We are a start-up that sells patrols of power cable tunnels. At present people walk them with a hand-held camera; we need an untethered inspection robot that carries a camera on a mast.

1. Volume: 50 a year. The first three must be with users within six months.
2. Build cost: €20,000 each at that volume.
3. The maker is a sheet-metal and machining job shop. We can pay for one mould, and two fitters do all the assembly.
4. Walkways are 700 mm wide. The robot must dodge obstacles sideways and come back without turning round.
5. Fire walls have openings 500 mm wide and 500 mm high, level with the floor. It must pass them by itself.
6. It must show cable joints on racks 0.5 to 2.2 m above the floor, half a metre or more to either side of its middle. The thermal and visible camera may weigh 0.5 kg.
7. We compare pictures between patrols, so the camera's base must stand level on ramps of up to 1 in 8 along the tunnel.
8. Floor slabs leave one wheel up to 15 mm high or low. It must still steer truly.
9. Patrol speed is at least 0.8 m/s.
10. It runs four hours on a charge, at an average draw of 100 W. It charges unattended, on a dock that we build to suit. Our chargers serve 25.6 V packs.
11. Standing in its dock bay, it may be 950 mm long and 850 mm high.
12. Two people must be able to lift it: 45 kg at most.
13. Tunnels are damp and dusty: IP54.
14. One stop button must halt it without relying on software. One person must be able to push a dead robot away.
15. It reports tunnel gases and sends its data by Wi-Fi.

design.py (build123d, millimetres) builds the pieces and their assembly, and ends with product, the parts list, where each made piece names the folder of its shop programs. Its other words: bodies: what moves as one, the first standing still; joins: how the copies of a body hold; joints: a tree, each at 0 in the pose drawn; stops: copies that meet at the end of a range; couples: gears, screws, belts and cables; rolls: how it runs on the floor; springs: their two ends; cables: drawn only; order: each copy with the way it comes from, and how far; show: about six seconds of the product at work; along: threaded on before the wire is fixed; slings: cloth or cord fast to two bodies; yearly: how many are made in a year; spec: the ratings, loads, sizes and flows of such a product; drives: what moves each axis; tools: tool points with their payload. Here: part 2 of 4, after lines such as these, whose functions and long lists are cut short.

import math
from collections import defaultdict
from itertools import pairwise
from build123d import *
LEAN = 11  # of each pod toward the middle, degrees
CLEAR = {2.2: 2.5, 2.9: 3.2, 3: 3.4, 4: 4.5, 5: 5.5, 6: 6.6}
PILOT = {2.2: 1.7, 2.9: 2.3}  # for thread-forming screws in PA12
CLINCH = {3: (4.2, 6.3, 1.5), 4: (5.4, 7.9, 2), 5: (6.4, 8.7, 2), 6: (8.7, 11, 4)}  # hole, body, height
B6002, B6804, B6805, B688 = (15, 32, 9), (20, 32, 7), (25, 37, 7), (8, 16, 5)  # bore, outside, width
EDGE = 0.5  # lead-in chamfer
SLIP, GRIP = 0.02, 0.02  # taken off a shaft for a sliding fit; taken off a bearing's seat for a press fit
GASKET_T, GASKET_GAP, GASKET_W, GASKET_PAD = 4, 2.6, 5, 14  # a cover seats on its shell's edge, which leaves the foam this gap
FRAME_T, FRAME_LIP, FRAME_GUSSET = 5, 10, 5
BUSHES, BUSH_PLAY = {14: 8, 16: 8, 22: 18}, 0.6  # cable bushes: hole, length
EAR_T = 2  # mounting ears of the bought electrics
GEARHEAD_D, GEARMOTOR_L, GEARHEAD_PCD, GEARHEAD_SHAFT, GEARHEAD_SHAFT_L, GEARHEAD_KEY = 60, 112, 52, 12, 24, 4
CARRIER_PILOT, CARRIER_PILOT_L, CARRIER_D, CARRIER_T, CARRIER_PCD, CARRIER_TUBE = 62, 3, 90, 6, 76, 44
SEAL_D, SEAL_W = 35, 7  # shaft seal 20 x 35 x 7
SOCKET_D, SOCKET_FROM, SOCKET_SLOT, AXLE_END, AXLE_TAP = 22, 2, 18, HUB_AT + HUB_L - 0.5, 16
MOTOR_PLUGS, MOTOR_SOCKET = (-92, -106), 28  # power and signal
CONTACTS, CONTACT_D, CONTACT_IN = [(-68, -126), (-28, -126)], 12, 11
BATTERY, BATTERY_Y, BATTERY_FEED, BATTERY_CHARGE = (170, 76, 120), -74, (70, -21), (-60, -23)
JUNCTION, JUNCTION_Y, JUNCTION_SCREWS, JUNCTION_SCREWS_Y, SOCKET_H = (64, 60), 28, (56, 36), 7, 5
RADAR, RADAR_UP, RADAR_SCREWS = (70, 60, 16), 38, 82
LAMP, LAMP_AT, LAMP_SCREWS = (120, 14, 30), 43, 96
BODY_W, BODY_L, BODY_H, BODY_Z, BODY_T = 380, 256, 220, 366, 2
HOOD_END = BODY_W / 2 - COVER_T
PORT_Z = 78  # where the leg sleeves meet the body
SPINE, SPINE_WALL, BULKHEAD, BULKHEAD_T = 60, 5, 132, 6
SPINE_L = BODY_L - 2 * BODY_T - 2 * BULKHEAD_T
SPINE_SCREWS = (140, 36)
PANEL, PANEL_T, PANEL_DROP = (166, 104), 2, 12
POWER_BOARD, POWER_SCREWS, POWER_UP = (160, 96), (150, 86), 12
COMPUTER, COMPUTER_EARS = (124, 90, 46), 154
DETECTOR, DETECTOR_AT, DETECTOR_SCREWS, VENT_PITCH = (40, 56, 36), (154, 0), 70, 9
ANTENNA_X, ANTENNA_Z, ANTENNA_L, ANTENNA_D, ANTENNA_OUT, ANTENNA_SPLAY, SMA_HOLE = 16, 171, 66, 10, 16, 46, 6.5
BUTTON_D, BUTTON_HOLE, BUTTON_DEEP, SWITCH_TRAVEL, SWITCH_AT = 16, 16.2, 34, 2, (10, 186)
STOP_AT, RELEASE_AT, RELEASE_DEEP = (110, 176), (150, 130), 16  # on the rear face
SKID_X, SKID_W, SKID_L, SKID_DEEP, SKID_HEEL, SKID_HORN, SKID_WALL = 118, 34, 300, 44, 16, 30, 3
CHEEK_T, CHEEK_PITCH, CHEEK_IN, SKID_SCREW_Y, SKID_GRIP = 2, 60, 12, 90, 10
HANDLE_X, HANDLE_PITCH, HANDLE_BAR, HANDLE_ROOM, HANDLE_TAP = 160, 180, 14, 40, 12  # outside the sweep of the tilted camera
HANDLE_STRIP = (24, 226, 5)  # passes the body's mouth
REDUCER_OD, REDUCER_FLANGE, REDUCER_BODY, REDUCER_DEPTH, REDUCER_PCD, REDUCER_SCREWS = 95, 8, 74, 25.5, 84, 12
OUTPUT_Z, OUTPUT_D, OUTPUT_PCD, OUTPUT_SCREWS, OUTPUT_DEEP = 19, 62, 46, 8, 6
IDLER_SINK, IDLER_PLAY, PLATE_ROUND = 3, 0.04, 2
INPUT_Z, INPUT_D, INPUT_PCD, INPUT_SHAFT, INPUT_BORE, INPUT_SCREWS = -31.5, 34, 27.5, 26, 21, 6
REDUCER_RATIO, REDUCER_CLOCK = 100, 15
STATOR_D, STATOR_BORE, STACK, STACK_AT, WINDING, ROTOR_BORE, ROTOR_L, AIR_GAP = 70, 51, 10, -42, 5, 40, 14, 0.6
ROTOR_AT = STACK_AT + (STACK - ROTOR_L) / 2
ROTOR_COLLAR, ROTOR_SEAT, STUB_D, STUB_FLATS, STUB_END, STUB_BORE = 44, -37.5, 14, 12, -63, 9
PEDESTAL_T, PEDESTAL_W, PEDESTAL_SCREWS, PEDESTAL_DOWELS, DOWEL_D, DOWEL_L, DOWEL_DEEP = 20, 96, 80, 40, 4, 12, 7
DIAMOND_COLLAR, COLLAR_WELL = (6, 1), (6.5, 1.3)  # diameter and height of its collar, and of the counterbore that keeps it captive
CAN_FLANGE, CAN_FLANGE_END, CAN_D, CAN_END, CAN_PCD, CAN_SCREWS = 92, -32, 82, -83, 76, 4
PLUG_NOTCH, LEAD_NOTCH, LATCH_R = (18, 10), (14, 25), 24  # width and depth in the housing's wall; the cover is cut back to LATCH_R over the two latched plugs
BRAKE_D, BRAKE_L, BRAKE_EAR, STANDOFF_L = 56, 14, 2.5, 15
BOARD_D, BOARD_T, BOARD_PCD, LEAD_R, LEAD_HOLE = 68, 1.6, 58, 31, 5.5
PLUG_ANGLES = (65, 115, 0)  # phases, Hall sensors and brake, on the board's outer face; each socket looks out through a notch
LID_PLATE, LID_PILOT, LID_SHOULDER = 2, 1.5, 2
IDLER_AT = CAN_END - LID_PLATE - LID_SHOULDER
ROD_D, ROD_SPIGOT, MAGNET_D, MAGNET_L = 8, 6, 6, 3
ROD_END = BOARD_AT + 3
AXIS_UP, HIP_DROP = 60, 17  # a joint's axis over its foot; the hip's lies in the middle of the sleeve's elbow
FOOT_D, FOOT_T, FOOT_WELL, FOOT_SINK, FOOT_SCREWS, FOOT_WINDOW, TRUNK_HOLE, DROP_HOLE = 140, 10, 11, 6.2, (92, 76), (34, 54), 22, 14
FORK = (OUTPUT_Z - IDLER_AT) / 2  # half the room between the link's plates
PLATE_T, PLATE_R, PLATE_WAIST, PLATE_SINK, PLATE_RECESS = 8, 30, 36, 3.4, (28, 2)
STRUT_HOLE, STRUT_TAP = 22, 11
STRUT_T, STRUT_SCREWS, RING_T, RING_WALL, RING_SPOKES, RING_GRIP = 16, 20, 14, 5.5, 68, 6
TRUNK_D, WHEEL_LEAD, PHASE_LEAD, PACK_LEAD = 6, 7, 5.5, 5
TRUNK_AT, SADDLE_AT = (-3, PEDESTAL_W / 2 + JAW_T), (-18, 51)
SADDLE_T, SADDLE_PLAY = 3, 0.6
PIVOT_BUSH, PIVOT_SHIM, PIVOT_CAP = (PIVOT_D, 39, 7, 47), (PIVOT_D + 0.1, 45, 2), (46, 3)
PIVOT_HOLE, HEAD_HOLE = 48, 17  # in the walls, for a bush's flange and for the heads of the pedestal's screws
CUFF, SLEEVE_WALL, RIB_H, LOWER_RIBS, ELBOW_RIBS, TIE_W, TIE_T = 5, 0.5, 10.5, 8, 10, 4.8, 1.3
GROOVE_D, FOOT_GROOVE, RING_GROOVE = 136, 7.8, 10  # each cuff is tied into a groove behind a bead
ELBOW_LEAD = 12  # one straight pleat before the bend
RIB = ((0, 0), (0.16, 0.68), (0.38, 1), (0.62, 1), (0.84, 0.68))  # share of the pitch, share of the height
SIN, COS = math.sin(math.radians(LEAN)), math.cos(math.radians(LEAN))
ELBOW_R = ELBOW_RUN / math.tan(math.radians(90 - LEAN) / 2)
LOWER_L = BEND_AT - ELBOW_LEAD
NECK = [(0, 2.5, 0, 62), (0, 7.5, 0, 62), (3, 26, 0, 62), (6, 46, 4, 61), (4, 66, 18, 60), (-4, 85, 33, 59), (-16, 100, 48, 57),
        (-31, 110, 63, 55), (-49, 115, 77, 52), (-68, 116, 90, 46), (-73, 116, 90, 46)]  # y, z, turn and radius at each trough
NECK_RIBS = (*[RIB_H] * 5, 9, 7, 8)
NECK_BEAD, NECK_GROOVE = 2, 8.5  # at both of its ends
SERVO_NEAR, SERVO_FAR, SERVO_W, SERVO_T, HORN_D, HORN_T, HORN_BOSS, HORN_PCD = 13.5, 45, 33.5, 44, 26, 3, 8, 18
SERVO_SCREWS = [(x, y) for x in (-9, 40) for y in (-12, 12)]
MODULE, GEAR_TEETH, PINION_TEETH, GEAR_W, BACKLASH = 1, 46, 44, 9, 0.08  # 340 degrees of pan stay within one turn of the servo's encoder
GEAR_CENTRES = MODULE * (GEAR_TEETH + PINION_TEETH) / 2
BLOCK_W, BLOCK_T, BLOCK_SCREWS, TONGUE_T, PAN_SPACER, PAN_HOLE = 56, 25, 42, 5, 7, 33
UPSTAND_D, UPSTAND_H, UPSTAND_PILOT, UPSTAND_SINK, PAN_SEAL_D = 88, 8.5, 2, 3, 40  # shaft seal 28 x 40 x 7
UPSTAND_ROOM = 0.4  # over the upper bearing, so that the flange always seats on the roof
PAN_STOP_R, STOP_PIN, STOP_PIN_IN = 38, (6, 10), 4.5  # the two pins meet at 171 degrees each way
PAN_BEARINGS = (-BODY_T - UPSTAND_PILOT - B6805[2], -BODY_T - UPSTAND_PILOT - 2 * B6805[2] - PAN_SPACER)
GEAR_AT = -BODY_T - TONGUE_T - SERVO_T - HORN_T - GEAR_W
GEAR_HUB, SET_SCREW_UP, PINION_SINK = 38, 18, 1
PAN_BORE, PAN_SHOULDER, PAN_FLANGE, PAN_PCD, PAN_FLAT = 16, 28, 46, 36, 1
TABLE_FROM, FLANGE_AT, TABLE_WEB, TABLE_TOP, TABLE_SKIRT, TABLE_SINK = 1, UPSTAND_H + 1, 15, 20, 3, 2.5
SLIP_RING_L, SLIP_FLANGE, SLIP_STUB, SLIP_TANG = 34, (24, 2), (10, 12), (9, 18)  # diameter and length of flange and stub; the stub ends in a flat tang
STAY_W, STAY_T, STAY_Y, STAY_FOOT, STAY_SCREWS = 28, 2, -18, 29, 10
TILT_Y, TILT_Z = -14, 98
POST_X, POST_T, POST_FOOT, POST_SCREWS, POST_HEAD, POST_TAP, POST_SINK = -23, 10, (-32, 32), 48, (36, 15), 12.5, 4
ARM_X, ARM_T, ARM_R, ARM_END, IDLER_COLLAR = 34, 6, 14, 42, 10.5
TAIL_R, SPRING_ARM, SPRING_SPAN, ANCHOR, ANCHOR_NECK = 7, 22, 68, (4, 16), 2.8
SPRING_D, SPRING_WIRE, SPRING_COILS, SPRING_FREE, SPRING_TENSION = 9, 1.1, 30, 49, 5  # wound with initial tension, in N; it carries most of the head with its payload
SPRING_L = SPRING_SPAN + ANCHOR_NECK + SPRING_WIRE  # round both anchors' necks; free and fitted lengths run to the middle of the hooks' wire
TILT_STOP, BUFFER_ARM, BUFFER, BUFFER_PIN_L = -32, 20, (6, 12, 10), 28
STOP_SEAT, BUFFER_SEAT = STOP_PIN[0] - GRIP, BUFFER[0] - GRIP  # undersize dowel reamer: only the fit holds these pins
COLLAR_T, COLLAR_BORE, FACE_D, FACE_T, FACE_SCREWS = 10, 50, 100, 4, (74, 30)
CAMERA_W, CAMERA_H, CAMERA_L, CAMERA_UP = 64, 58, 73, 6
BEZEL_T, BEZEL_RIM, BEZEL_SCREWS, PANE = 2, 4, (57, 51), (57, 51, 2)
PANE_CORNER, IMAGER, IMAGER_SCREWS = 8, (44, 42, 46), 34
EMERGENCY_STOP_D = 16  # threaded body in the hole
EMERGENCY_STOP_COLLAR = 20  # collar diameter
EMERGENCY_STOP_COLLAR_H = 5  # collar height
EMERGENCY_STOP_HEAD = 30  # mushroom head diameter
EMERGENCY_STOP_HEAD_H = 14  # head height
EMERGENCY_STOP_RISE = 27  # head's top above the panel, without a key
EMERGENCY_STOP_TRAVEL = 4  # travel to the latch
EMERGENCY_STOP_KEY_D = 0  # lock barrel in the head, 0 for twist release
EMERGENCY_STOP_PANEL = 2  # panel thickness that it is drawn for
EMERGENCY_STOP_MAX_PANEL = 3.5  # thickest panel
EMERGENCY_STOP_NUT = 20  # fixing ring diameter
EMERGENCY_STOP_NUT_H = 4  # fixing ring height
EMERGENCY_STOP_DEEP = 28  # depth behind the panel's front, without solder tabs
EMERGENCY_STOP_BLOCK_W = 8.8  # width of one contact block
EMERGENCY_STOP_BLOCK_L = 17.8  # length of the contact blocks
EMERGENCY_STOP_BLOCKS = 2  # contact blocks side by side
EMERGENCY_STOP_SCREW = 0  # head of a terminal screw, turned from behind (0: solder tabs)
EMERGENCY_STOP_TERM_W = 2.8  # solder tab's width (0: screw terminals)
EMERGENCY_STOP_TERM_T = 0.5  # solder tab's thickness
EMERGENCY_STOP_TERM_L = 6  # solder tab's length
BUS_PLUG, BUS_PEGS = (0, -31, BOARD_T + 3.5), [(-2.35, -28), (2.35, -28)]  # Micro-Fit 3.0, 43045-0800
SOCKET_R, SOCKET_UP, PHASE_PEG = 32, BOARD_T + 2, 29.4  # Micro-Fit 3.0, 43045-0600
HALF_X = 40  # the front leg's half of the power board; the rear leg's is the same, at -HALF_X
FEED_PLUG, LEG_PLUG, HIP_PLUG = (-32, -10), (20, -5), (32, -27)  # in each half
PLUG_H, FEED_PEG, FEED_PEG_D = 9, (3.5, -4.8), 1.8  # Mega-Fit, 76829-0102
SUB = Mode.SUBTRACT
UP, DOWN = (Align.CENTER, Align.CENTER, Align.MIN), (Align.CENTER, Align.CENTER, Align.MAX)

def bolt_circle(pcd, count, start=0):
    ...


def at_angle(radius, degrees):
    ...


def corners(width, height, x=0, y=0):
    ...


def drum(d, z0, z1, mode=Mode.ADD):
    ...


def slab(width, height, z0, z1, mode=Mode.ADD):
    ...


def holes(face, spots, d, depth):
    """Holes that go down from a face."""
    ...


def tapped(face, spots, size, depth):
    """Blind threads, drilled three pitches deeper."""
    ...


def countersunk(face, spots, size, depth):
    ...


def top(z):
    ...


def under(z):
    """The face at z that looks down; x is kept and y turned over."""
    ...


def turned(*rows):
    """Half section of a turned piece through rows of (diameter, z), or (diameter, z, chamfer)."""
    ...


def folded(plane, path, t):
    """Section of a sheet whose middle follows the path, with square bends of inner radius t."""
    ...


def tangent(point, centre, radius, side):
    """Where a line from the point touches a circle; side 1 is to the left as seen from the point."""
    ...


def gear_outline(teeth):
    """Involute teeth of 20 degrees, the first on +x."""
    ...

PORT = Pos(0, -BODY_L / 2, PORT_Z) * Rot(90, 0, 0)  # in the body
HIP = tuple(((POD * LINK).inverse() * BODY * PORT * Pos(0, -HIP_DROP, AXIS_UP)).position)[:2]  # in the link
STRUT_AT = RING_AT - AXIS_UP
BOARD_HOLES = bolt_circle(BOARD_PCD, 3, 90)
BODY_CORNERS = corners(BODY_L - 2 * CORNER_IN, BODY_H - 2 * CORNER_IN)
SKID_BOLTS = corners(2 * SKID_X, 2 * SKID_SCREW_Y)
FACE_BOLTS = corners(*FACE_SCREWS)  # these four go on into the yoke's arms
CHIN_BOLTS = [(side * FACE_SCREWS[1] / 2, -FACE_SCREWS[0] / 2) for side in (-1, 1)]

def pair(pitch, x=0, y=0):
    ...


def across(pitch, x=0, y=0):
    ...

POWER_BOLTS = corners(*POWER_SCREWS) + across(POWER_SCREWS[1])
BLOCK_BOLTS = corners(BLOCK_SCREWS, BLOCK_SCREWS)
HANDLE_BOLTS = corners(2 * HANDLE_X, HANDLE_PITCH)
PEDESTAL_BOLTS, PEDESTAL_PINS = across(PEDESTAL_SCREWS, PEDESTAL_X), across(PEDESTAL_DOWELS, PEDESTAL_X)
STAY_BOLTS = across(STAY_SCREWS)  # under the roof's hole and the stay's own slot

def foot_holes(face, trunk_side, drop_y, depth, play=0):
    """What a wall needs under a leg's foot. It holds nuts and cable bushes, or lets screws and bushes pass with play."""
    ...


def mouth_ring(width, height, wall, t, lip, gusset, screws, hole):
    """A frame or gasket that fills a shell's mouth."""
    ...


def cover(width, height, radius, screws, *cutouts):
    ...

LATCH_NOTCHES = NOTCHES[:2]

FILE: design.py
def make_joint_cover():
    outside, pilot, spigot = CAN_END - LID_PLATE, CAN_END + LID_PILOT, B6804[0] - IDLER_PLAY
    with BuildPart() as lid:
        revolve(turned((0, CAN_END), (STATOR_D - 4, CAN_END), (STATOR_D - 4, pilot), (STATOR_D - 2 * SLIP, pilot, EDGE), (STATOR_D - 2 * SLIP, CAN_END), (CAN_D, CAN_END),
                       (CAN_D, outside, EDGE), (B6804[0] + 3, outside), (B6804[0] + 3, IDLER_AT), (spigot, IDLER_AT), (spigot, IDLER_AT - B6804[2], EDGE),
                       (0, IDLER_AT - B6804[2])), Axis.Z)
        holes(top(CAN_END), bolt_circle(CAN_PCD, CAN_SCREWS, 45), CLEAR[3], LID_PLATE)
        for angle, (width, _) in LATCH_NOTCHES:
            with BuildSketch(top(outside)), PolarLocations(CAN_D / 2, 1, angle):
                SlotOverall(CAN_D - 2 * LATCH_R, width)
            extrude(amount=pilot - outside, mode=SUB)
    return lid.part


def make_encoder_rod():  # turns with the link and carries the encoder's magnet through the hollow shaft
    shoulder, end, tight = OUTPUT_Z + PLATE_RECESS[1], OUTPUT_Z + PLATE_T, ROD_SPIGOT + 0.03
    with BuildPart() as rod:
        revolve(turned((0, ROD_END + MAGNET_L), (MAGNET_D + 0.1, ROD_END + MAGNET_L), (MAGNET_D + 0.1, ROD_END), (ROD_D, ROD_END, 0.3), (ROD_D, shoulder),
                       (tight, shoulder), (tight, end, EDGE), (0, end)), Axis.Z)
    return rod.part


def link_outline():
    """From the shoulder, at the origin, through a waist in the sleeve ring to the hip."""
    half = PLATE_WAIST / 2
    low, high = ([(side * half, STRUT_AT + rise) for side in (-1, 1)] for rise in (-STRUT_T, STRUT_T))
    with BuildSketch() as outline:
        with BuildLine():
            Polyline(a := tangent(low[0], (0, 0), PLATE_R, -1), low[0], high[0], b := tangent(high[0], HIP, PLATE_R, 1))
            Polyline(c := tangent(high[1], HIP, PLATE_R, -1), high[1], low[1], d := tangent(low[1], (0, 0), PLATE_R, 1))
            ThreePointArc(b, (HIP[0], HIP[1] + PLATE_R), c)
            ThreePointArc(d, (0, -PLATE_R), a)
        make_face()
        fillet([outline.vertices().sort_by_distance(corner)[0] for corner in low + high], 15)
    return outline.sketch


LINK_EYES = [(0, 0), HIP]
OUTPUT_BOLTS = [(x + u, y + v) for x, y in LINK_EYES for u, v in bolt_circle(OUTPUT_PCD, OUTPUT_SCREWS, REDUCER_CLOCK)]
LINK_DOWELS = [(x + u, y + v) for x, y in LINK_EYES for u, v in bolt_circle(OUTPUT_PCD, 2, REDUCER_CLOCK + 180 / OUTPUT_SCREWS)]
STRUT_BOLTS = pair(STRUT_SCREWS, y=STRUT_AT)


def make_drive_plate():
    with BuildPart() as plate:
        extrude(link_outline(), PLATE_T, dir=(0, 0, 1))
        fillet(plate.edges().group_by(Axis.Z)[-1], PLATE_ROUND)  # the sleeve slides here
        holes(top(PLATE_T), LINK_DOWELS, DOWEL_D, PLATE_T)
        holes(top(COLLAR_WELL[1]), LINK_DOWELS[1::2], *COLLAR_WELL)
        with Locations(*LINK_EYES):
            drum(PLATE_RECESS[0], 0, PLATE_RECESS[1], SUB)
        holes(top(PLATE_T), LINK_EYES, ROD_SPIGOT, PLATE_T)
        with Locations(top(PLATE_T)), Locations(*OUTPUT_BOLTS):
            CounterBoreHole(CLEAR[4] / 2, 4, PLATE_SINK, PLATE_T)
        countersunk(top(PLATE_T), STRUT_BOLTS, 5, PLATE_T)
    return plate.part


def make_idler_plate():
    with BuildPart() as plate:
        extrude(link_outline(), PLATE_T, dir=(0, 0, -1))
        fillet(plate.edges().group_by(Axis.Z)[0], PLATE_ROUND)
        with Locations(*LINK_EYES):
            CounterSinkHole((B6804[1] - GRIP) / 2, B6804[1] / 2 + EDGE, B6804[2], 90)
        holes(top(0), LINK_EYES, B6804[1] - 4, PLATE_T)
        with Locations(under(-PLATE_T)), Locations(*((x, -y) for x, y in STRUT_BOLTS)):
            CounterBoreHole(CLEAR[5] / 2, 5.25, IDLER_SINK, PLATE_T)
    return plate.part


STRUT_ENDS = [Plane((side * FORK, 0, 0), (0, 1, 0), (side, 0, 0)) for side in (-1, 1)]
STRUT_SIDES = [Plane((0, side * PLATE_WAIST / 2, 0), (1, 0, 0), (0, side, 0)) for side in (-1, 1)]


def make_link_strut():
    with BuildPart() as strut:
        Box(2 * FORK, PLATE_WAIST, STRUT_T)
        Hole(STRUT_HOLE / 2)
        for end, side in zip(STRUT_ENDS, STRUT_SIDES):
            tapped(end, pair(STRUT_SCREWS), 5, STRUT_TAP)
            tapped(side, pair(RING_SPOKES), 4, STRUT_TAP)
    return strut.part


def saddle_band(t):
    """The way of a tie round a leg's two cables, which lie about the origin, and the saddle behind them."""
    with BuildSketch() as band, Locations((0, SADDLE_T / 2)):
        RectangleRounded(2 * (TRUNK_D + t), TRUNK_D + SADDLE_T + 2 * t, TRUNK_D / 2 + t)
        RectangleRounded(2 * TRUNK_D, TRUNK_D + SADDLE_T, TRUNK_D / 2, mode=SUB)
    return band.sketch


SADDLE = Pos(-SADDLE_AT[0], SADDLE_AT[1])  # on the ring's half


def make_sleeve_ring():  # half of the ring on which the elbow's cuff laps over the lower sleeve's
    seat = PLATE_WAIST / 2
    with BuildPart() as ring:
        with BuildSketch() as outline:
            Circle(FOOT_D / 2)
            Circle(FOOT_D / 2 - RING_WALL, mode=SUB)
            with Locations(*pair(RING_SPOKES, y=seat)):
                Rectangle(12, FOOT_D, align=(Align.CENTER, Align.MIN))
            Circle(FOOT_D / 2, mode=Mode.INTERSECT)
            with Locations((0, 0.2)):
                Rectangle(2 * FOOT_D, FOOT_D, align=(Align.CENTER, Align.MIN), mode=Mode.INTERSECT)
            fillet(outline.vertices().filter_by_position(Axis.Y, seat + 1, FOOT_D / 2 - RING_WALL), 2)
        extrude(amount=RING_T / 2, both=True)
        with BuildSketch(Plane.YZ.offset(-SADDLE_AT[0])) as saddle, Locations((SADDLE_AT[1] + TRUNK_D / 2, 0)):
            Rectangle(2 * RING_WALL, RING_T, align=(Align.MIN, Align.CENTER))
            fillet(saddle.vertices().group_by(Axis.X)[0], 3)
        extrude(amount=TRUNK_D, both=True)
        extrude(SADDLE * saddle_band(TIE_T + SADDLE_PLAY), (TIE_W + SADDLE_PLAY) / 2, both=True, mode=SUB)
        with BuildSketch():
            Circle(FOOT_D)
            Circle(GROOVE_D / 2, mode=SUB)
        extrude(amount=RING_GROOVE / 2, both=True, mode=SUB)
        outside = Plane((0, FOOT_D / 2, 0), (1, 0, 0), (0, 1, 0))
        holes(outside, pair(RING_SPOKES), CLEAR[4], FOOT_D / 2 - seat)
        holes(outside, pair(RING_SPOKES), 8, FOOT_D / 2 - seat - RING_GRIP)
    return ring.part


def make_servo_board():  # three-phase drive, brake output, absolute encoder and CAN
    with BuildPart() as board:
        drum(BOARD_D, 0, BOARD_T)
        holes(top(BOARD_T), BOARD_HOLES, 3.2, BOARD_T)
        holes(top(BOARD_T), [*BUS_PEGS, at_angle(PHASE_PEG, PLUG_ANGLES[0])], 3, BOARD_T)  # for the pegs of the Micro-Fit 3.0 headers
    return board.part


# ================================================================ body
REAR_FACE = Plane((0, BODY_L / 2, 0), (-1, 0, 0), (0, 1, 0))
FRONT_FACE = Plane.XZ.offset(BODY_L / 2)
SPINE_SIDES = [Plane((side * SPINE / 2, 0, 0), (0, 1, 0), (side, 0, 0)) for side in (-1, 1)]
WALL_Y = (BODY_L - BODY_T) / 2
HOOD_FOLD = Plane.YZ, [(-WALL_Y, 0), (-WALL_Y, BODY_H - BODY_T / 2), (BODY_L / 2, BODY_H - BODY_T / 2)], BODY_T
FLOOR_FOLD = Plane.YZ, [(BODY_T - BODY_L / 2, BODY_T / 2), (WALL_Y, BODY_T / 2), (WALL_Y, BODY_H - BODY_T)], BODY_T


def make_body_hood():  # front and top
    with BuildPart() as hood:
        extrude(folded(*HOOD_FOLD), HOOD_END, both=True)
        foot_holes(PORT, 1, -HIP_DROP, BODY_T, BUSH_PLAY)
        holes(PORT, [(0, 0)], PIVOT_HOLE, BODY_T)
        holes(FRONT_FACE, pair(2 * ANTENNA_X, y=ANTENNA_Z), SMA_HOLE, BODY_T)
        holes(top(BODY_H), [(0, 0)], B6805[1] + 0.5, BODY_T)
        holes(top(BODY_H), BLOCK_BOLTS, CLEAR[4], BODY_T)
        holes(top(BODY_H), HANDLE_BOLTS, CLEAR[6], BODY_T)
    return hood.part


def make_body_floor():  # underside and rear
    with BuildPart() as floor:
        extrude(folded(*FLOOR_FOLD), HOOD_END, both=True)
        port = Rot(0, 0, 180) * PORT
        foot_holes(port, 1, -HIP_DROP, BODY_T, BUSH_PLAY)
        holes(port, [(0, 0)], PIVOT_HOLE, BODY_T)
        holes(port, PEDESTAL_BOLTS, HEAD_HOLE, BODY_T)
        holes(REAR_FACE, [STOP_AT, RELEASE_AT], BUTTON_HOLE, BODY_T)
        holes(top(BODY_T), SKID_BOLTS, CLINCH[5][0], BODY_T)
        holes(top(BODY_T), across(DETECTOR_SCREWS, *DETECTOR_AT), CLEAR[3], BODY_T)
        with Locations(DETECTOR_AT), GridLocations(VENT_PITCH, VENT_PITCH, 3, 4):
            Hole(2.5)
    return floor.part


def make_body_frame():
    return mouth_ring(BODY_L, BODY_H, BODY_T, FRAME_T, FRAME_LIP, FRAME_GUSSET, BODY_CORNERS, 4)


def make_body_gasket():
    return mouth_ring(BODY_L, BODY_H, BODY_T, GASKET_T, GASKET_W, GASKET_PAD, BODY_CORNERS, CLEAR[4])


SWITCH_SPOT = (-SWITCH_AT[0], SWITCH_AT[1] - BODY_H / 2)


def make_switch_cover():
    return cover(BODY_L, BODY_H, BODY_T, BODY_CORNERS, ([SWITCH_SPOT], BUTTON_HOLE))


def make_side_cover():
    return cover(BODY_L, BODY_H, BODY_T, BODY_CORNERS)


def make_spine():  # carries the moment from hip to hip
    with BuildPart() as spine:
        Box(SPINE, SPINE_L, SPINE)
        Box(SPINE - 2 * SPINE_WALL, SPINE_L, SPINE - 2 * SPINE_WALL, mode=SUB)
        for side in SPINE_SIDES:
            holes(side, corners(*SPINE_SCREWS), 4, SPINE_WALL)
        holes(top(SPINE / 2), STAY_BOLTS, 4, SPINE_WALL)
    return spine.part


def make_bulkhead():
    with BuildPart() as plate:
        with BuildSketch(), Locations((0, 5)):
            RectangleRounded(BULKHEAD - 16, BULKHEAD, 12)
        extrude(amount=-BULKHEAD_T)
        foot_holes(top(0), 1, -HIP_DROP, BULKHEAD_T)
        with Locations(top(0)):
            CounterSinkHole(PIVOT_BUSH[1] / 2, PIVOT_BUSH[1] / 2 + EDGE, BULKHEAD_T, 90)
        holes(top(0), PEDESTAL_BOLTS, HEAD_HOLE, BULKHEAD_T)
    return plate.part


def make_board_panel():
    with BuildPart() as panel:
        with BuildSketch():
            RectangleRounded(*PANEL, 4)
        extrude(amount=PANEL_T)
        holes(top(PANEL_T), corners(*SPINE_SCREWS, y=PANEL_DROP), CLEAR[4], PANEL_T)
        holes(top(PANEL_T), POWER_BOLTS, CLINCH[3][0], PANEL_T)
    return panel.part


def make_power_board():  # fuses, precharge, the body's three stop relays and the 12 V converter
    with BuildPart() as board:
        slab(*POWER_BOARD, 0, BOARD_T)
        holes(top(BOARD_T), POWER_BOLTS, 3.2, BOARD_T)
        holes(Pos(*FEED_PLUG, BOARD_T), pair(2 * HALF_X, *FEED_PEG), FEED_PEG_D, BOARD_T)
    return board.part


SKID_R = ((SKID_L / 2) ** 2 + (SKID_DEEP - SKID_HEEL) ** 2) / (2 * (SKID_DEEP - SKID_HEEL))
CHEEK_BOLTS = [(k * CHEEK_PITCH, SKID_R - SKID_DEEP + CHEEK_IN - math.sqrt(SKID_R**2 - (k * CHEEK_PITCH) ** 2)) for k in range(-2, 3)]


def skid_outline():
    """A rocker under the body with a horn up each end face."""
    end, horn = SKID_L / 2, BODY_L / 2 + 0.5
    with BuildSketch() as outline:
        with BuildLine():
            ThreePointArc((-end, -SKID_HEEL), (0, -SKID_DEEP), (end, -SKID_HEEL))
            Polyline((end, -SKID_HEEL), (end, SKID_HORN), (horn, SKID_HORN), (horn, 0), (-horn, 0), (-horn, SKID_HORN), (-end, SKID_HORN), (-end, -SKID_HEEL))
        make_face()
        fillet([outline.vertices().sort_by_distance((side * end, -SKID_HEEL))[0] for side in (-1, 1)], 10)
    return outline.sketch


def make_skid():
    back, front = -SKID_W / 2, SKID_W / 2 - CHEEK_T
    with BuildPart() as skid:
        extrude(Pos(0, 0, back) * skid_outline(), front - back, dir=(0, 0, 1))
        with BuildSketch(top(front)):
            add(skid_outline())
            offset(amount=-SKID_WALL, kind=Kind.INTERSECTION)
            with Locations(*pair(2 * SKID_SCREW_Y)):
                Rectangle(16, 4 * SKID_DEEP, mode=SUB)
            with Locations(*((x, y - CHEEK_IN / 2) for x, y in CHEEK_BOLTS)):
                SlotCenterToCenter(CHEEK_IN, 9, rotation=90, mode=SUB)
        extrude(amount=back + SKID_WALL - front, mode=SUB)
        holes(top(front), CHEEK_BOLTS, PILOT[2.9], 10)
        sole = Plane.XZ.offset(SKID_DEEP)
        holes(sole, pair(2 * SKID_SCREW_Y), CLEAR[5], SKID_DEEP)
        holes(sole, pair(2 * SKID_SCREW_Y), 10.5, SKID_DEEP - SKID_GRIP)
    return skid.part


def make_skid_cheek():
    with BuildPart() as cheek:
        extrude(skid_outline(), CHEEK_T, dir=(0, 0, 1))
        holes(top(CHEEK_T), CHEEK_BOLTS, CLEAR[2.9], CHEEK_T)
    return cheek.part


def make_handle_strip():  # lies under the roof and spreads a handle's pull
    width, length, t = HANDLE_STRIP
    with BuildPart() as strip:
        with BuildSketch():
            RectangleRounded(width, length, 4)
        extrude(amount=-t)
        holes(top(0), across(HANDLE_PITCH), CLEAR[6], t)
    return strip.part


# ================================================================ neck
TONGUE_END = GEAR_CENTRES + SERVO_FAR + 2
TONGUE_BOLTS = [(y, GEAR_CENTRES + x) for x, y in SERVO_SCREWS]
TILT_BOLTS = [(y, -x) for x, y in SERVO_SCREWS]
POST_BASE = Plane((-TILT_Y, TABLE_TOP - TILT_Z, POST_T / 2), (1, 0, 0), (0, -1, 0))
ARM_FACE = Plane((NECK[-1][0] + COLLAR_T - TILT_Y, NECK[-1][1] - TILT_Z, ARM_T / 2), (0, 1, 0), (-1, 0, 0))
ARM_HEEL = (ARM_FACE.origin.X, ARM_FACE.origin.Y - ARM_END / 2)
ARM_ANCHOR, POST_ANCHOR = (SPRING_ARM, 0), (SPRING_ARM, -SPRING_SPAN)


def buffer_spot():
    """On the post: where the idler arm's lower edge meets the buffer."""
    along = (Vector(tangent(ARM_HEEL, (0, 0), ARM_R, -1)) - ARM_HEEL).normalized()
    centre = Vector(ARM_HEEL) + along * (-ARM_HEEL[0] - BUFFER_ARM) + along.rotate(Axis.Z, -90) * BUFFER[1] / 2
    return tuple(centre.rotate(Axis.Z, -TILT_STOP))[:2]


def make_pan_block():
    with BuildPart() as block:
        with BuildSketch(), Locations((0, (TONGUE_END - BLOCK_W / 2) / 2)):
            RectangleRounded(BLOCK_W, TONGUE_END + BLOCK_W / 2, 4)
        extrude(amount=-BLOCK_T)
        with Locations((0, BLOCK_W / 2 + TONGUE_END / 2)):
            slab(BLOCK_W, TONGUE_END, -BLOCK_T, -TONGUE_T, SUB)
        with Locations(top(0)):
            CounterSinkHole((B6805[1] - GRIP) / 2, B6805[1] / 2 + EDGE, -BODY_T - PAN_BEARINGS[1], 90)
        holes(top(0), [(0, 0)], PAN_HOLE, BLOCK_T)
        tapped(top(0), BLOCK_BOLTS, 4, 10)
        countersunk(top(0), TONGUE_BOLTS, 3, TONGUE_T)
    return block.part


def make_pan_upstand():  # lifts the shaft's opening off the roof, holds its seal and keeps the bearings in the block
    pilot, end, floor = B6805[1] - GRIP - 2 * SLIP, UPSTAND_ROOM - BODY_T - UPSTAND_PILOT, UPSTAND_H - SEAL_W
    with BuildPart() as upstand:
        revolve(turned((PAN_HOLE, end), (pilot, end, 0.3), (pilot, 0), (UPSTAND_D, 0, EDGE), (UPSTAND_D, UPSTAND_H, 1), (PAN_SEAL_D, UPSTAND_H, EDGE),
                       (PAN_SEAL_D, floor), (PAN_HOLE, floor)), Axis.Z)
        with Locations(top(UPSTAND_H)), Locations(*BLOCK_BOLTS):
            CounterBoreHole(CLEAR[4] / 2, 4, UPSTAND_SINK, UPSTAND_H)
        holes(top(UPSTAND_H), [(0, PAN_STOP_R)], STOP_SEAT, UPSTAND_H)
    return upstand.part


STAY_TOP = BODY_H + GEAR_AT - SLIP_STUB[1] + 4 - PORT_Z - SPINE / 2
STAY_FOLD = Plane.YZ, [(STAY_Y + STAY_FOOT, STAY_T / 2), (STAY_Y, STAY_T / 2), (STAY_Y, STAY_TOP), (SLIP_TANG[1], STAY_TOP)], STAY_T


def make_slip_ring_stay():  # stands on the spine and keeps the slip ring's core from turning
    with BuildPart() as stay:
        extrude(folded(*STAY_FOLD), STAY_W / 2, both=True)
        holes(top(STAY_T), STAY_BOLTS, CLEAR[4], STAY_T)
        with BuildSketch(top(STAY_TOP)):
            RectangleRounded(SLIP_TANG[0] + 0.2, SLIP_TANG[1] + 4, 1)
        extrude(amount=STAY_T, both=True, mode=SUB)
    return stay.part


def make_pan_spacer():
    with BuildPart() as spacer:
        revolve(turned((PAN_HOLE, 0), (B6805[1] - 0.1, 0, 0.3), (B6805[1] - 0.1, PAN_SPACER, 0.3), (PAN_HOLE, PAN_SPACER)), Axis.Z)
    return spacer.part


def make_pan_shaft():
    journal, shoulder, end = B6805[0] - SLIP, PAN_BEARINGS[0] + B6805[2], TABLE_TOP - 1  # it slides through its bearings by hand
    with BuildPart() as shaft:
        revolve(turned((PAN_BORE, GEAR_AT, 1), (journal, GEAR_AT, EDGE), (journal, shoulder), (PAN_SHOULDER, shoulder, EDGE), (PAN_SHOULDER, FLANGE_AT),
                       (PAN_FLANGE, FLANGE_AT, EDGE), (PAN_FLANGE, TABLE_WEB, EDGE), (journal, TABLE_WEB), (journal, end, EDGE), (PAN_BORE, end, 1)), Axis.Z)
        holes(top(TABLE_WEB), bolt_circle(PAN_PCD, 4, 45), 4, TABLE_WEB - FLANGE_AT)
        with Locations((B6805[0] / 2, 0, GEAR_AT + SET_SCREW_UP)):
            Box(2 * PAN_FLAT, journal, 8, mode=SUB)
    return shaft.part


GEAR_SIDE = Plane((GEAR_HUB / 2, 0, SET_SCREW_UP), (0, 1, 0), (1, 0, 0))


def make_pan_gear():
    bore, end = B6805[0], PAN_BEARINGS[1] - GEAR_AT
    with BuildPart() as gear:
        extrude(gear_outline(GEAR_TEETH), GEAR_W - 1, dir=(0, 0, 1))
        revolve(turned((0, 0), (GEAR_HUB, 0), (GEAR_HUB, end - 3, EDGE), (PAN_SHOULDER, end - 3), (PAN_SHOULDER, end), (0, end)), Axis.Z)
        with Locations(top(end)):
            CounterSinkHole(bore / 2, bore / 2 + 0.3, end, 90)
        holes(GEAR_SIDE, [(0, 0)], 5, GEAR_HUB / 2)
    return gear.part


def make_pan_pinion():
    with BuildPart() as pinion:
        extrude(gear_outline(PINION_TEETH), GEAR_W, dir=(0, 0, 1))
        holes(top(GEAR_W), [(0, 0)], HORN_BOSS, GEAR_W)
        with Locations(top(GEAR_W)), Locations(*bolt_circle(HORN_PCD, 4)):
            CounterBoreHole(CLEAR[3] / 2, 3, PINION_SINK, GEAR_W)
    return pinion.part


def make_turntable():
    _, cuff, _, radius = NECK[0]
    groove, outside, skirt = (2 * (radius + more) for more in (0, NECK_BEAD, -TABLE_SKIRT))
    with BuildPart() as table:
        revolve(turned((B6805[0], TABLE_WEB, EDGE), (skirt, TABLE_WEB), (skirt, TABLE_FROM, EDGE), (outside, TABLE_FROM, EDGE), (outside, cuff), (groove, cuff),
                       (groove, cuff + NECK_GROOVE), (outside, cuff + NECK_GROOVE), (outside, TABLE_TOP, 2), (B6805[0], TABLE_TOP, EDGE)), Axis.Z)
        holes(top(TABLE_TOP), bolt_circle(PAN_PCD, 4, 45) + across(POST_SCREWS, POST_X + POST_T / 2), CLEAR[4], TABLE_TOP - TABLE_WEB)
        holes(top(TABLE_TOP), bolt_circle(PAN_PCD, 4, 45), 8, TABLE_SINK)
        holes(top(TABLE_TOP), [(0, -PAN_STOP_R)], STOP_SEAT, TABLE_TOP - TABLE_WEB)
    return table.part


def make_neck_post():
    """Origin on the tilt axis; x to the rear, y up."""
    half, foot = POST_HEAD[0] / 2, TABLE_TOP - TILT_Z
    with BuildPart() as post:
        with BuildSketch() as outline:
            Polygon((POST_FOOT[0] - TILT_Y, foot), (POST_FOOT[1] - TILT_Y, foot), (POST_FOOT[1] - TILT_Y, foot + 18), (half, -SERVO_FAR), (half, POST_HEAD[1]),
                    (-half, POST_HEAD[1]), align=None)
            fillet(outline.vertices().filter_by_position(Axis.Y, foot + 1, POST_HEAD[1]), 5)
        extrude(amount=POST_T)
        holes(top(POST_T), [(0, 0)], B688[0], POST_T)
        holes(top(POST_T), TILT_BOLTS, CLEAR[3], POST_T)
        holes(top(POST_SINK), TILT_BOLTS, 6, POST_SINK)
        holes(top(POST_T), [POST_ANCHOR], ANCHOR[0], POST_T)
        holes(top(POST_T), [buffer_spot()], BUFFER_SEAT, POST_T)
        tapped(POST_BASE, pair(POST_SCREWS), 4, POST_TAP)
    return post.part


def make_idler_pin():
    """From its collar's seat on the post, outward."""
    collar, tight = ARM_X + POST_X, B688[0] + 0.03
    with BuildPart() as pin:
        revolve(turned((0, 1 - POST_T), (tight, 1 - POST_T, EDGE), (tight, 0), (IDLER_COLLAR, 0), (IDLER_COLLAR, collar), (B688[0] - SLIP, collar),
                       (B688[0] - SLIP, collar + ARM_T, EDGE), (0, collar + ARM_T)), Axis.Z)
    return pin.part

def yoke_arm(tail, tail_r, *cutouts):
    """From the head collar back past the tilt axis, to a round end about the tail."""
    high = (ARM_HEEL[0], ARM_HEEL[1] + ARM_END)
    knee = (high[0] + 14, high[1])
    with BuildPart() as arm:
        with BuildSketch():
            with BuildLine():
                Polyline(a := tangent(knee, (tail, 0), tail_r, 1), knee, high, ARM_HEEL, b := tangent(ARM_HEEL, (0, 0), ARM_R, -1))
                if tail:
                    apex = (tail * ARM_R / (ARM_R - tail_r), 0)
                    ThreePointArc(b, (0, -ARM_R), c := tangent(apex, (0, 0), ARM_R, 1))
                    Line(c, b := tangent(apex, (tail, 0), tail_r, 1))
                ThreePointArc(b, (tail + tail_r, 0), a)
            make_face()
        extrude(amount=ARM_T, dir=(0, 0, 1))
        for spots, d in cutouts:
            holes(top(ARM_T), spots, d, ARM_T)
        tapped(ARM_FACE, pair(FACE_SCREWS[1]), 3, 8)
    return arm.part


def make_drive_arm():
    return yoke_arm(0, ARM_R, ([(0, 0)], HORN_BOSS), (bolt_circle(HORN_PCD, 4), CLEAR[3]))


def make_idler_arm():  # its tail takes the balance spring
    return yoke_arm(SPRING_ARM, TAIL_R, ([(0, 0)], B688[1] - GRIP / 2), ([ARM_ANCHOR], ANCHOR[0]))


def make_balance_spring():  # pulls the idler arm's tail down; coils and hooks are not drawn
    with BuildPart() as spring:
        drum(SPRING_D, 0, SPRING_L)
        Hole(SPRING_D / 2 - SPRING_WIRE)
    return spring.part


def make_head_collar():  # the cuff is tied down between its bead and the camera's disc
    groove, bead = (2 * (NECK[-1][3] + more) for more in (0, NECK_BEAD))
    with BuildPart() as collar:
        revolve(turned((COLLAR_BORE, -COLLAR_T, EDGE), (bead, -COLLAR_T, 1), (bead, -NECK_GROOVE, 0.2), (groove, -NECK_GROOVE), (groove, 0, EDGE),
                       (COLLAR_BORE, 0, EDGE)), Axis.Z)
        holes(top(0), FACE_BOLTS, CLEAR[3], COLLAR_T)
        holes(top(0), CHIN_BOLTS, 3, COLLAR_T)
    return collar.part


# ================================================================ head
def make_camera_housing():
    with BuildPart() as housing:
        drum(FACE_D, 0, FACE_T)
        with BuildSketch(), Locations((0, CAMERA_UP)):
            RectangleRounded(CAMERA_W, CAMERA_H, 3)
        extrude(amount=CAMERA_L)
        for depth, width, height, corner in ((CAMERA_L - FACE_T, CAMERA_W - 2 * BEZEL_RIM - 2, CAMERA_H - 2 * BEZEL_RIM - 2, PANE_CORNER - 2),
                                             (PANE[2], PANE[0] + 1, PANE[1] + 1, PANE_CORNER)):
            with BuildSketch(top(CAMERA_L)) as room, Locations((0, CAMERA_UP)):
                Rectangle(width, height)
                chamfer(room.vertices(), corner)
            extrude(amount=-depth, mode=SUB)
        holes(top(CAMERA_L), corners(*BEZEL_SCREWS, y=CAMERA_UP), PILOT[2.2], 7)
        holes(top(FACE_T), FACE_BOLTS + CHIN_BOLTS + pair(IMAGER_SCREWS, y=CAMERA_UP), CLEAR[3], FACE_T)
        holes(top(FACE_T), [(0, CAMERA_UP)], DROP_HOLE, FACE_T)
    return housing.part


def make_bezel():
    with BuildPart() as bezel:
        with BuildSketch():
            RectangleRounded(CAMERA_W, CAMERA_H, 3)
        extrude(amount=BEZEL_T)
        with BuildSketch() as window:
            Rectangle(CAMERA_W - 2 * BEZEL_RIM - 1, CAMERA_H - 2 * BEZEL_RIM - 1)
            chamfer(window.vertices(), PANE_CORNER - 3)
        extrude(amount=BEZEL_T, mode=SUB)
        holes(top(BEZEL_T), corners(*BEZEL_SCREWS), CLEAR[2.2], BEZEL_T)
    return bezel.part


# ================================================================ bought: sleeves
def duct(troughs, ribs):
    """Ribbed duct through rows of (y, z, turn, inner radius), with a plain cuff at each end and a rib between the other rows."""
    def ring(a, b, share, out):
        y, z, turn, radius = (u + (v - u) * share for u, v in zip(a, b))
        return Edge.make_circle(radius + out, Plane((0, y, z), (1, 0, 0), (0, *reversed(at_angle(1, -turn)))))

    def skin(out, shape, less):
        waves = [ring(a, b, share, out + (rib - less) * rise) for (a, b), rib in zip(pairwise(troughs[1:-1]), ribs) for share, rise in shape]
        return [ring(*troughs[:2], 0, out), *waves, ring(*troughs[-2:], 0, out), ring(*troughs[-2:], 1, out)]

    outer, inner = skin(SLEEVE_WALL, RIB, 0), skin(0, ((0, 0), (0.5, 1)), SLEEVE_WALL + 0.5)
    walls = [Face.make_surface_from_curves(a, b) for rings in (outer, inner) for a, b in pairwise(rings)]
    ends = [Face(Wire([outer[k]]), [Wire([inner[k]])]) for k in (0, -1)]
    with BuildPart() as hose:
        add(Solid(Shell(walls + ends)), clean=False)
    return hose.part


def make_lower_sleeve():  # its zip runs down the right side and is not drawn
    heights = [0, *(CUFF + (LOWER_L - 2 * CUFF) * k / LOWER_RIBS for k in range(LOWER_RIBS + 1)), LOWER_L]
    bores = [GROOVE_D] * 2 + [FOOT_D] * (LOWER_RIBS - 1) + [GROOVE_D] * 2
    return duct([(0, z, 0, bore / 2) for z, bore in zip(heights, bores)], [RIB_H] * LOWER_RIBS)


def make_elbow_sleeve():  # zipped likewise; its eleven pleats are 11 long when shut, and have 14 at their tightest, with the hip at -10
    turns, lap = [(90 - LEAN) * k / ELBOW_RIBS for k in range(ELBOW_RIBS + 1)], GROOVE_D / 2 + SLEEVE_WALL
    *bend, (y, z, turn) = [(at_angle(ELBOW_R, turn)[0] - ELBOW_R, ELBOW_LEAD + at_angle(ELBOW_R, turn)[1], turn) for turn in turns]
    return duct([(0, -CUFF, 0, lap), (0, 0, 0, lap), *((*row, FOOT_D / 2) for row in bend), (y, z, turn, GROOVE_D / 2), (y - CUFF * COS, z + CUFF * SIN, turn, GROOVE_D / 2)],
                [RIB_H] * (ELBOW_RIBS + 1))


def make_neck_sleeve():
    return duct(NECK, NECK_RIBS)


def make_tie(radius):
    """Drawn tight round a cuff of that inner radius."""
    inside = radius + SLEEVE_WALL
    with BuildPart() as tie:
        drum(2 * (inside + TIE_T), -TIE_W / 2, TIE_W / 2)
        with Locations((inside + 2, 0)):
            Box(5, 7, TIE_W)
        Hole(inside)
    return tie.part


def make_cable_tie():
    with BuildPart() as tie:
        extrude(saddle_band(TIE_T), TIE_W / 2, both=True)
        with Locations((0, -TRUNK_D / 2)):
            Box(7, 5, TIE_W, align=(Align.CENTER, Align.MAX, Align.CENTER))
    return tie.part


# ================================================================ bought: drives
def make_reducer_housing():
    with BuildPart() as case:
        revolve(turned((INPUT_SHAFT + 1, -REDUCER_DEPTH), (REDUCER_BODY, -REDUCER_DEPTH, 0.8), (REDUCER_BODY, 0), (REDUCER_OD, 0), (REDUCER_OD, REDUCER_FLANGE),
                       (REDUCER_BODY, REDUCER_FLANGE), (REDUCER_BODY, OUTPUT_Z - 1, 0.8), (OUTPUT_D + 0.9, OUTPUT_Z - 1), (OUTPUT_D + 0.9, 2), (INPUT_SHAFT + 1, 2)), Axis.Z)
        holes(top(REDUCER_FLANGE), bolt_circle(REDUCER_PCD, REDUCER_SCREWS), 3.5, REDUCER_FLANGE)
    return case.part


def make_reducer_output():
    with BuildPart() as output:
        revolve(turned((INPUT_SHAFT + 1, 2.3), (OUTPUT_D, 2.3, EDGE), (OUTPUT_D, OUTPUT_Z, EDGE), (INPUT_SHAFT + 1, OUTPUT_Z)), Axis.Z)
        holes(top(OUTPUT_Z), bolt_circle(OUTPUT_PCD, OUTPUT_SCREWS), 4, OUTPUT_DEEP)
        holes(top(OUTPUT_Z), bolt_circle(OUTPUT_PCD, 2, 180 / OUTPUT_SCREWS), DOWEL_D + SLIP, OUTPUT_DEEP)
    return output.part


def make_reducer_input():
    shoulder = -REDUCER_DEPTH - 0.4
    with BuildPart() as shaft:
        revolve(turned((INPUT_BORE, INPUT_Z), (INPUT_D, INPUT_Z, 0.3), (INPUT_D, shoulder), (INPUT_SHAFT, shoulder), (INPUT_SHAFT, OUTPUT_Z + 1, EDGE),
                       (INPUT_BORE, OUTPUT_Z + 1)), Axis.Z)
        holes(under(INPUT_Z), bolt_circle(INPUT_PCD, INPUT_SCREWS), 3, 4.5)
    return shaft.part


def make_stator():
    with BuildPart() as stack:
        drum(STATOR_D, 0, STACK)
        Hole(STATOR_BORE / 2)
        with PolarLocations(STATOR_BORE / 2, 18):
            slab(2.4, 1.2, 0, STACK, SUB)
    return stack.part


def make_windings():
    outer, inner = STATOR_D - 4, STATOR_BORE + 2.6
    with BuildPart() as coils:
        for root, tip in ((0, -WINDING), (STACK, STACK + WINDING)):
            revolve(turned((inner, root), (outer, root), (outer, tip, 1.5), (inner, tip, 1.5)), Axis.Z)
            with Locations((0, 0, tip)), PolarLocations((outer + inner) / 4, 18):
                Box(9, 1, 1.5 * WINDING, mode=SUB)
    return coils.part


def make_rotor():
    with BuildPart() as rotor:
        drum(STATOR_BORE - 2 * AIR_GAP, ROTOR_AT - STACK_AT, ROTOR_AT - STACK_AT + ROTOR_L)
        Hole(ROTOR_BORE / 2)
        with PolarLocations(STATOR_BORE / 2 - AIR_GAP, 20):
            slab(5.4, 0.5, -ROTOR_L, ROTOR_L, SUB)
    return rotor.part


def make_brake_body():
    with BuildPart() as brake:
        drum(BRAKE_D, -BRAKE_L, 0)
        holes(top(0), BOARD_HOLES, 9, BRAKE_L)  # room for a socket on the standoffs
        with PolarLocations(BOARD_PCD / 2 - 4, 3, 90):
            slab(15, 9, -BRAKE_EAR, 0)
        holes(top(0), BOARD_HOLES, 3.2, BRAKE_EAR)
        drum(BRAKE_D - 8, -6.1, -2.4, SUB)
        Hole(10)
    return brake.part


def make_brake_disc():
    with BuildPart() as disc:
        drum(BRAKE_D - 9, -6, -2.5)
        drum(19, -8, -1)
        with BuildSketch():
            Circle(STUB_D / 2 + SLIP)
            Rectangle(2 * STUB_D, STUB_FLATS + 0.1, mode=Mode.INTERSECT)
        extrude(amount=-BRAKE_L, mode=SUB)
    return disc.part


def make_gearmotor():
    face, back = -CARRIER_PILOT_L, -CARRIER_PILOT_L - GEARMOTOR_L
    with BuildPart() as motor:
        revolve(turned((0, back), (46, back, 1), (46, back + 26), (GEARHEAD_D - 2, back + 26, 1), (GEARHEAD_D - 2, face - 48), (GEARHEAD_D, face - 48, 1), (GEARHEAD_D, face, 1),
                       (B6002[1] - 2 * SLIP, face), (B6002[1] - 2 * SLIP, 0, EDGE), (GEARHEAD_SHAFT + 0.1, 0), (GEARHEAD_SHAFT + 0.1, -15), (0, -15)), Axis.Z)
        with Locations((0, MOTOR_SOCKET - 6)):
            for z in MOTOR_PLUGS:
                slab(14, 12, z - 5, z + 5)  # sockets
        holes(top(face), bolt_circle(GEARHEAD_PCD, 4), 4, 9)
    return motor.part


def make_gearmotor_shaft():
    end = GEARHEAD_SHAFT_L - CARRIER_PILOT_L
    with BuildPart() as shaft:
        revolve(turned((0, -14.9), (GEARHEAD_SHAFT - SLIP, -14.9), (GEARHEAD_SHAFT - SLIP, end, EDGE), (0, end)), Axis.Z)
        with BuildSketch(Plane.YZ), Locations((0, SOCKET_FROM + SOCKET_SLOT / 2)):
            SlotOverall(SOCKET_SLOT - 2, GEARHEAD_KEY - SLIP, rotation=90)
        extrude(amount=GEARHEAD_SHAFT / 2 + 1.5)
    return shaft.part


def make_servo():
    with BuildPart() as case:
        with BuildSketch(), Locations(((SERVO_FAR - SERVO_NEAR) / 2, 0)):
            RectangleRounded(SERVO_NEAR + SERVO_FAR, SERVO_W, 3)
        extrude(amount=SERVO_T)
        holes(top(SERVO_T), [(0, 0)], HORN_D - 2, 4)
        holes(under(0), SERVO_SCREWS, 3, 7)
    return case.part


def make_servo_horn():
    face = SERVO_T + HORN_T
    with BuildPart() as horn:
        revolve(turned((0, SERVO_T - 3.9), (HORN_D - 2.1, SERVO_T - 3.9), (HORN_D - 2.1, SERVO_T + 0.3), (HORN_D, SERVO_T + 0.3), (HORN_D, face), (HORN_BOSS - 2 * SLIP, face),
                       (HORN_BOSS - 2 * SLIP, face + 2, EDGE), (0, face + 2)), Axis.Z)
        holes(top(face), bolt_circle(HORN_PCD, 4), 3, 5)
    return horn.part


# ================================================================ bought: electrics
def make_battery():
    with BuildPart() as pack:
        Box(*BATTERY, align=UP)
        fillet(pack.edges(), 3)
        with Locations(BATTERY_FEED, BATTERY_CHARGE):
            slab(16, 9, BATTERY[2], BATTERY[2] + SOCKET_H)  # keyed sockets
    return pack.part


def eared_box(size, ears, ear_t, spots, hole):
    with BuildPart() as unit:
        Box(*size, align=UP)
        fillet(unit.edges().filter_by(Axis.Z), 3)
        slab(*ears, 0, ear_t)
        holes(top(ear_t), spots, hole, ear_t)
    return unit.part


def make_computer():
    with BuildPart() as computer:
        add(eared_box(COMPUTER, (COMPUTER_EARS, SPINE), EAR_T, corners(*SPINE_SCREWS), CLEAR[4]))
        with GridLocations(7, 0, 16, 1):
            slab(4, COMPUTER[1], COMPUTER[2] - 8, COMPUTER[2], SUB)  # fins
    return computer.part


def make_detector():
    return eared_box(DETECTOR, (16, DETECTOR_SCREWS + 10), 6, across(DETECTOR_SCREWS), 3)


def make_radar():
    return eared_box(RADAR, (RADAR_SCREWS + 10, 14), EAR_T, pair(RADAR_SCREWS), CLEAR[2.9])


def make_lamp():
    with BuildPart() as lamp:
        slab(LAMP[0], LAMP[2], 0, LAMP[1])
        fillet(lamp.edges().filter_by(Axis.X).group_by(Axis.Z)[-1], 2)
        with Locations(top(LAMP[1])), Locations(*pair(LAMP_SCREWS)):
            CounterBoreHole(CLEAR[2.9] / 2, 3.5, LAMP[1] - EAR_T, LAMP[1])
    return lamp.part


def make_imager():
    with BuildPart() as imager:
        Box(*IMAGER, align=UP)
        revolve(turned((0, IMAGER[2]), (30, IMAGER[2]), (30, IMAGER[2] + 18, 1), (24, IMAGER[2] + 18), (18, IMAGER[2] + 15), (0, IMAGER[2] + 17)), Axis.Z)
        holes(under(0), pair(IMAGER_SCREWS), 3, 6)
    return imager.part


def make_pane():
    with BuildPart() as pane:
        with BuildSketch() as outline:
            Rectangle(*PANE[:2])
            chamfer(outline.vertices(), PANE_CORNER)
        extrude(amount=PANE[2])
    return pane.part


def make_switch_body():
    with BuildPart() as body:
        revolve(turned((0, -BUTTON_DEEP), (BUTTON_D - 2, -BUTTON_DEEP), (BUTTON_D - 2, -10), (BUTTON_D, -10, EDGE), (BUTTON_D, 0), (20, 0), (20, 5, 1), (12.2, 5), (12.2, -SWITCH_TRAVEL),
                       (0, -SWITCH_TRAVEL)), Axis.Z)
    return body.part


def make_switch_head():
    with BuildPart() as head:
        revolve(turned((0, 0), (12.1, 0), (12.1, 7), (22, 7), (22, 14), (0, 14)), Axis.Z)
        fillet(head.edges().sort_by(Axis.Z)[-1], 2.75)
    return head.part


def make_emergency_stop_body():
    with BuildPart() as body:
        Cylinder(EMERGENCY_STOP_COLLAR / 2, EMERGENCY_STOP_COLLAR_H, align=(Align.CENTER, Align.CENTER, Align.MIN))
        fillet(body.edges().group_by(Axis.Z)[-1], 1.2)
        Cylinder(EMERGENCY_STOP_D / 2, EMERGENCY_STOP_MAX_PANEL + EMERGENCY_STOP_NUT_H + 2, rotation=(180, 0, 0), align=(Align.CENTER, Align.CENTER, Align.MIN))
        with Locations((0, 0, EMERGENCY_STOP_COLLAR_H)):
            Cylinder(0.41 * EMERGENCY_STOP_D + 0.15, 2 * EMERGENCY_STOP_TRAVEL + 2, mode=Mode.SUBTRACT)  # the head's stem slides here
    return body.part


def make_emergency_stop_head():
    with BuildPart() as head:
        with Locations((0, 0, EMERGENCY_STOP_RISE - EMERGENCY_STOP_HEAD_H / 2)):
            Cylinder(EMERGENCY_STOP_HEAD / 2, EMERGENCY_STOP_HEAD_H)
        fillet(head.edges().group_by(Axis.Z)[-1], 0.5 * EMERGENCY_STOP_HEAD_H)
        fillet(head.edges().group_by(Axis.Z)[0], 1.5)
        with Locations((0, 0, EMERGENCY_STOP_COLLAR_H - 0.8)):
            Cylinder(0.41 * EMERGENCY_STOP_D, EMERGENCY_STOP_RISE - EMERGENCY_STOP_COLLAR_H - 2, align=(Align.CENTER, Align.CENTER, Align.MIN))
        if EMERGENCY_STOP_KEY_D:
            with Locations((0, 0, EMERGENCY_STOP_RISE - 1)):
                Cylinder(EMERGENCY_STOP_KEY_D / 2, 5, align=(Align.CENTER, Align.CENTER, Align.MIN))
            with Locations((0, 0, EMERGENCY_STOP_RISE + 4)):
                Box(2, 0.55 * EMERGENCY_STOP_KEY_D, 6, mode=Mode.SUBTRACT)  # keyway
        else:
            with BuildSketch(Plane.XY.offset(EMERGENCY_STOP_RISE)):  # arrows that show the way to turn
                for a in (0, 120, 240):
                    SlotArc(CenterArc((0, 0), 0.19 * EMERGENCY_STOP_HEAD, a, 60), 0.035 * EMERGENCY_STOP_HEAD)
                    with Locations(Location((0.19 * EMERGENCY_STOP_HEAD * math.cos(math.radians(a)), 0.19 * EMERGENCY_STOP_HEAD * math.sin(math.radians(a)), 0), (0, 0, a + 30))):
                        RegularPolygon(0.07 * EMERGENCY_STOP_HEAD, 3)
            extrude(amount=-0.7, mode=Mode.SUBTRACT)
    return head.part


def make_emergency_stop_nut():
    with BuildPart() as nut:
        with Locations((0, 0, -EMERGENCY_STOP_PANEL - EMERGENCY_STOP_NUT_H / 2)):
            Cylinder(EMERGENCY_STOP_NUT / 2, EMERGENCY_STOP_NUT_H)
            with PolarLocations(EMERGENCY_STOP_NUT / 2, 12):
                Cylinder(0.05 * EMERGENCY_STOP_NUT, EMERGENCY_STOP_NUT_H, mode=Mode.SUBTRACT)
            Cylinder(EMERGENCY_STOP_D / 2, EMERGENCY_STOP_NUT_H, mode=Mode.SUBTRACT)
    return nut.part


def make_emergency_stop_contacts():
    top = -EMERGENCY_STOP_MAX_PANEL - EMERGENCY_STOP_NUT_H - 2
    with BuildPart() as contacts:
        with Locations((0, 0, top - 3)):
            Box(EMERGENCY_STOP_COLLAR, EMERGENCY_STOP_COLLAR, 6)  # coupling on the body's end
        fillet(contacts.edges().filter_by(Axis.Z), 2)
        with Locations((0, 0, (top - 6 - EMERGENCY_STOP_DEEP) / 2)):
            with GridLocations(EMERGENCY_STOP_BLOCK_W, 0, EMERGENCY_STOP_BLOCKS, 1):
                Box(EMERGENCY_STOP_BLOCK_W - 0.3, EMERGENCY_STOP_BLOCK_L, EMERGENCY_STOP_DEEP + top - 6)
        if EMERGENCY_STOP_SCREW:
            with GridLocations(EMERGENCY_STOP_BLOCK_W, EMERGENCY_STOP_BLOCK_L, EMERGENCY_STOP_BLOCKS, 2):
                with Locations((0, 0, 8 - EMERGENCY_STOP_DEEP)):
                    Box(4.5, 12, 4.5, mode=Mode.SUBTRACT)  # the wire goes in at the block's end
            with GridLocations(EMERGENCY_STOP_BLOCK_W, EMERGENCY_STOP_BLOCK_L - 10, EMERGENCY_STOP_BLOCKS, 2):
                with Locations((0, 0, -EMERGENCY_STOP_DEEP)):
                    Cylinder(EMERGENCY_STOP_SCREW / 2 + 0.5, 6, mode=Mode.SUBTRACT)
                with Locations((0, 0, 2.2 - EMERGENCY_STOP_DEEP)):
                    Cylinder(EMERGENCY_STOP_SCREW / 2, 2.4)  # terminal screw, sunk
                with Locations((0, 0, 1 - EMERGENCY_STOP_DEEP)):
                    Box(EMERGENCY_STOP_SCREW, 1, 1.6, mode=Mode.SUBTRACT)
        else:
            with Locations((0, 0, -EMERGENCY_STOP_DEEP - EMERGENCY_STOP_TERM_L / 2)):
                with GridLocations(EMERGENCY_STOP_BLOCK_W, EMERGENCY_STOP_BLOCK_L - 1.6 * EMERGENCY_STOP_TERM_W, EMERGENCY_STOP_BLOCKS, 2):
                    Box(EMERGENCY_STOP_TERM_W, EMERGENCY_STOP_TERM_T, EMERGENCY_STOP_TERM_L)
    return contacts.part


def make_dock_contact():
    with BuildPart() as contact:
        revolve(turned((0, -CONTACT_IN), (CONTACT_D, -CONTACT_IN, EDGE), (CONTACT_D, 0), (16, 0), (16, 4, EDGE), (9, 4), (9, 17, 2), (0, 17)), Axis.Z)
    return contact.part


def make_drain_plug():
    with BuildPart() as plug:
        drum(CONTACT_D, -CONTACT_IN, 0)
        with BuildSketch():
            RegularPolygon(17 / 2, 6, major_radius=False)
        extrude(amount=4)
    return plug.part


def make_release_socket():  # IEC 61076-2-101 M12 socket, with its cap on
    with BuildPart() as socket:
        revolve(turned((0, -RELEASE_DEEP), (12, -RELEASE_DEEP), (12, -10), (BUTTON_D, -10, EDGE), (BUTTON_D, 0), (20, 0), (20, 4, EDGE), (15, 4), (15, 14, 1), (0, 14)), Axis.Z)
    return socket.part


def make_slip_ring():
    body, bore = PAN_BORE - 0.1, SLIP_STUB[0] + 0.1
    with BuildPart() as capsule:
        revolve(turned((bore, -SLIP_FLANGE[1]), (SLIP_FLANGE[0], -SLIP_FLANGE[1], EDGE), (SLIP_FLANGE[0], 0), (body, 0), (body, SLIP_RING_L, EDGE), (0, SLIP_RING_L),
                       (0, SLIP_RING_L - 4), (bore, SLIP_RING_L - 4)), Axis.Z)
    return capsule.part


def make_slip_ring_core():
    with BuildPart() as core:
        drum(SLIP_STUB[0], -SLIP_FLANGE[1] - 1, SLIP_RING_L - 4.1)
        slab(*SLIP_TANG, -SLIP_STUB[1], -SLIP_FLANGE[1] - 1)
        chamfer(core.edges().group_by(Axis.Z)[0], 1)
    return core.part
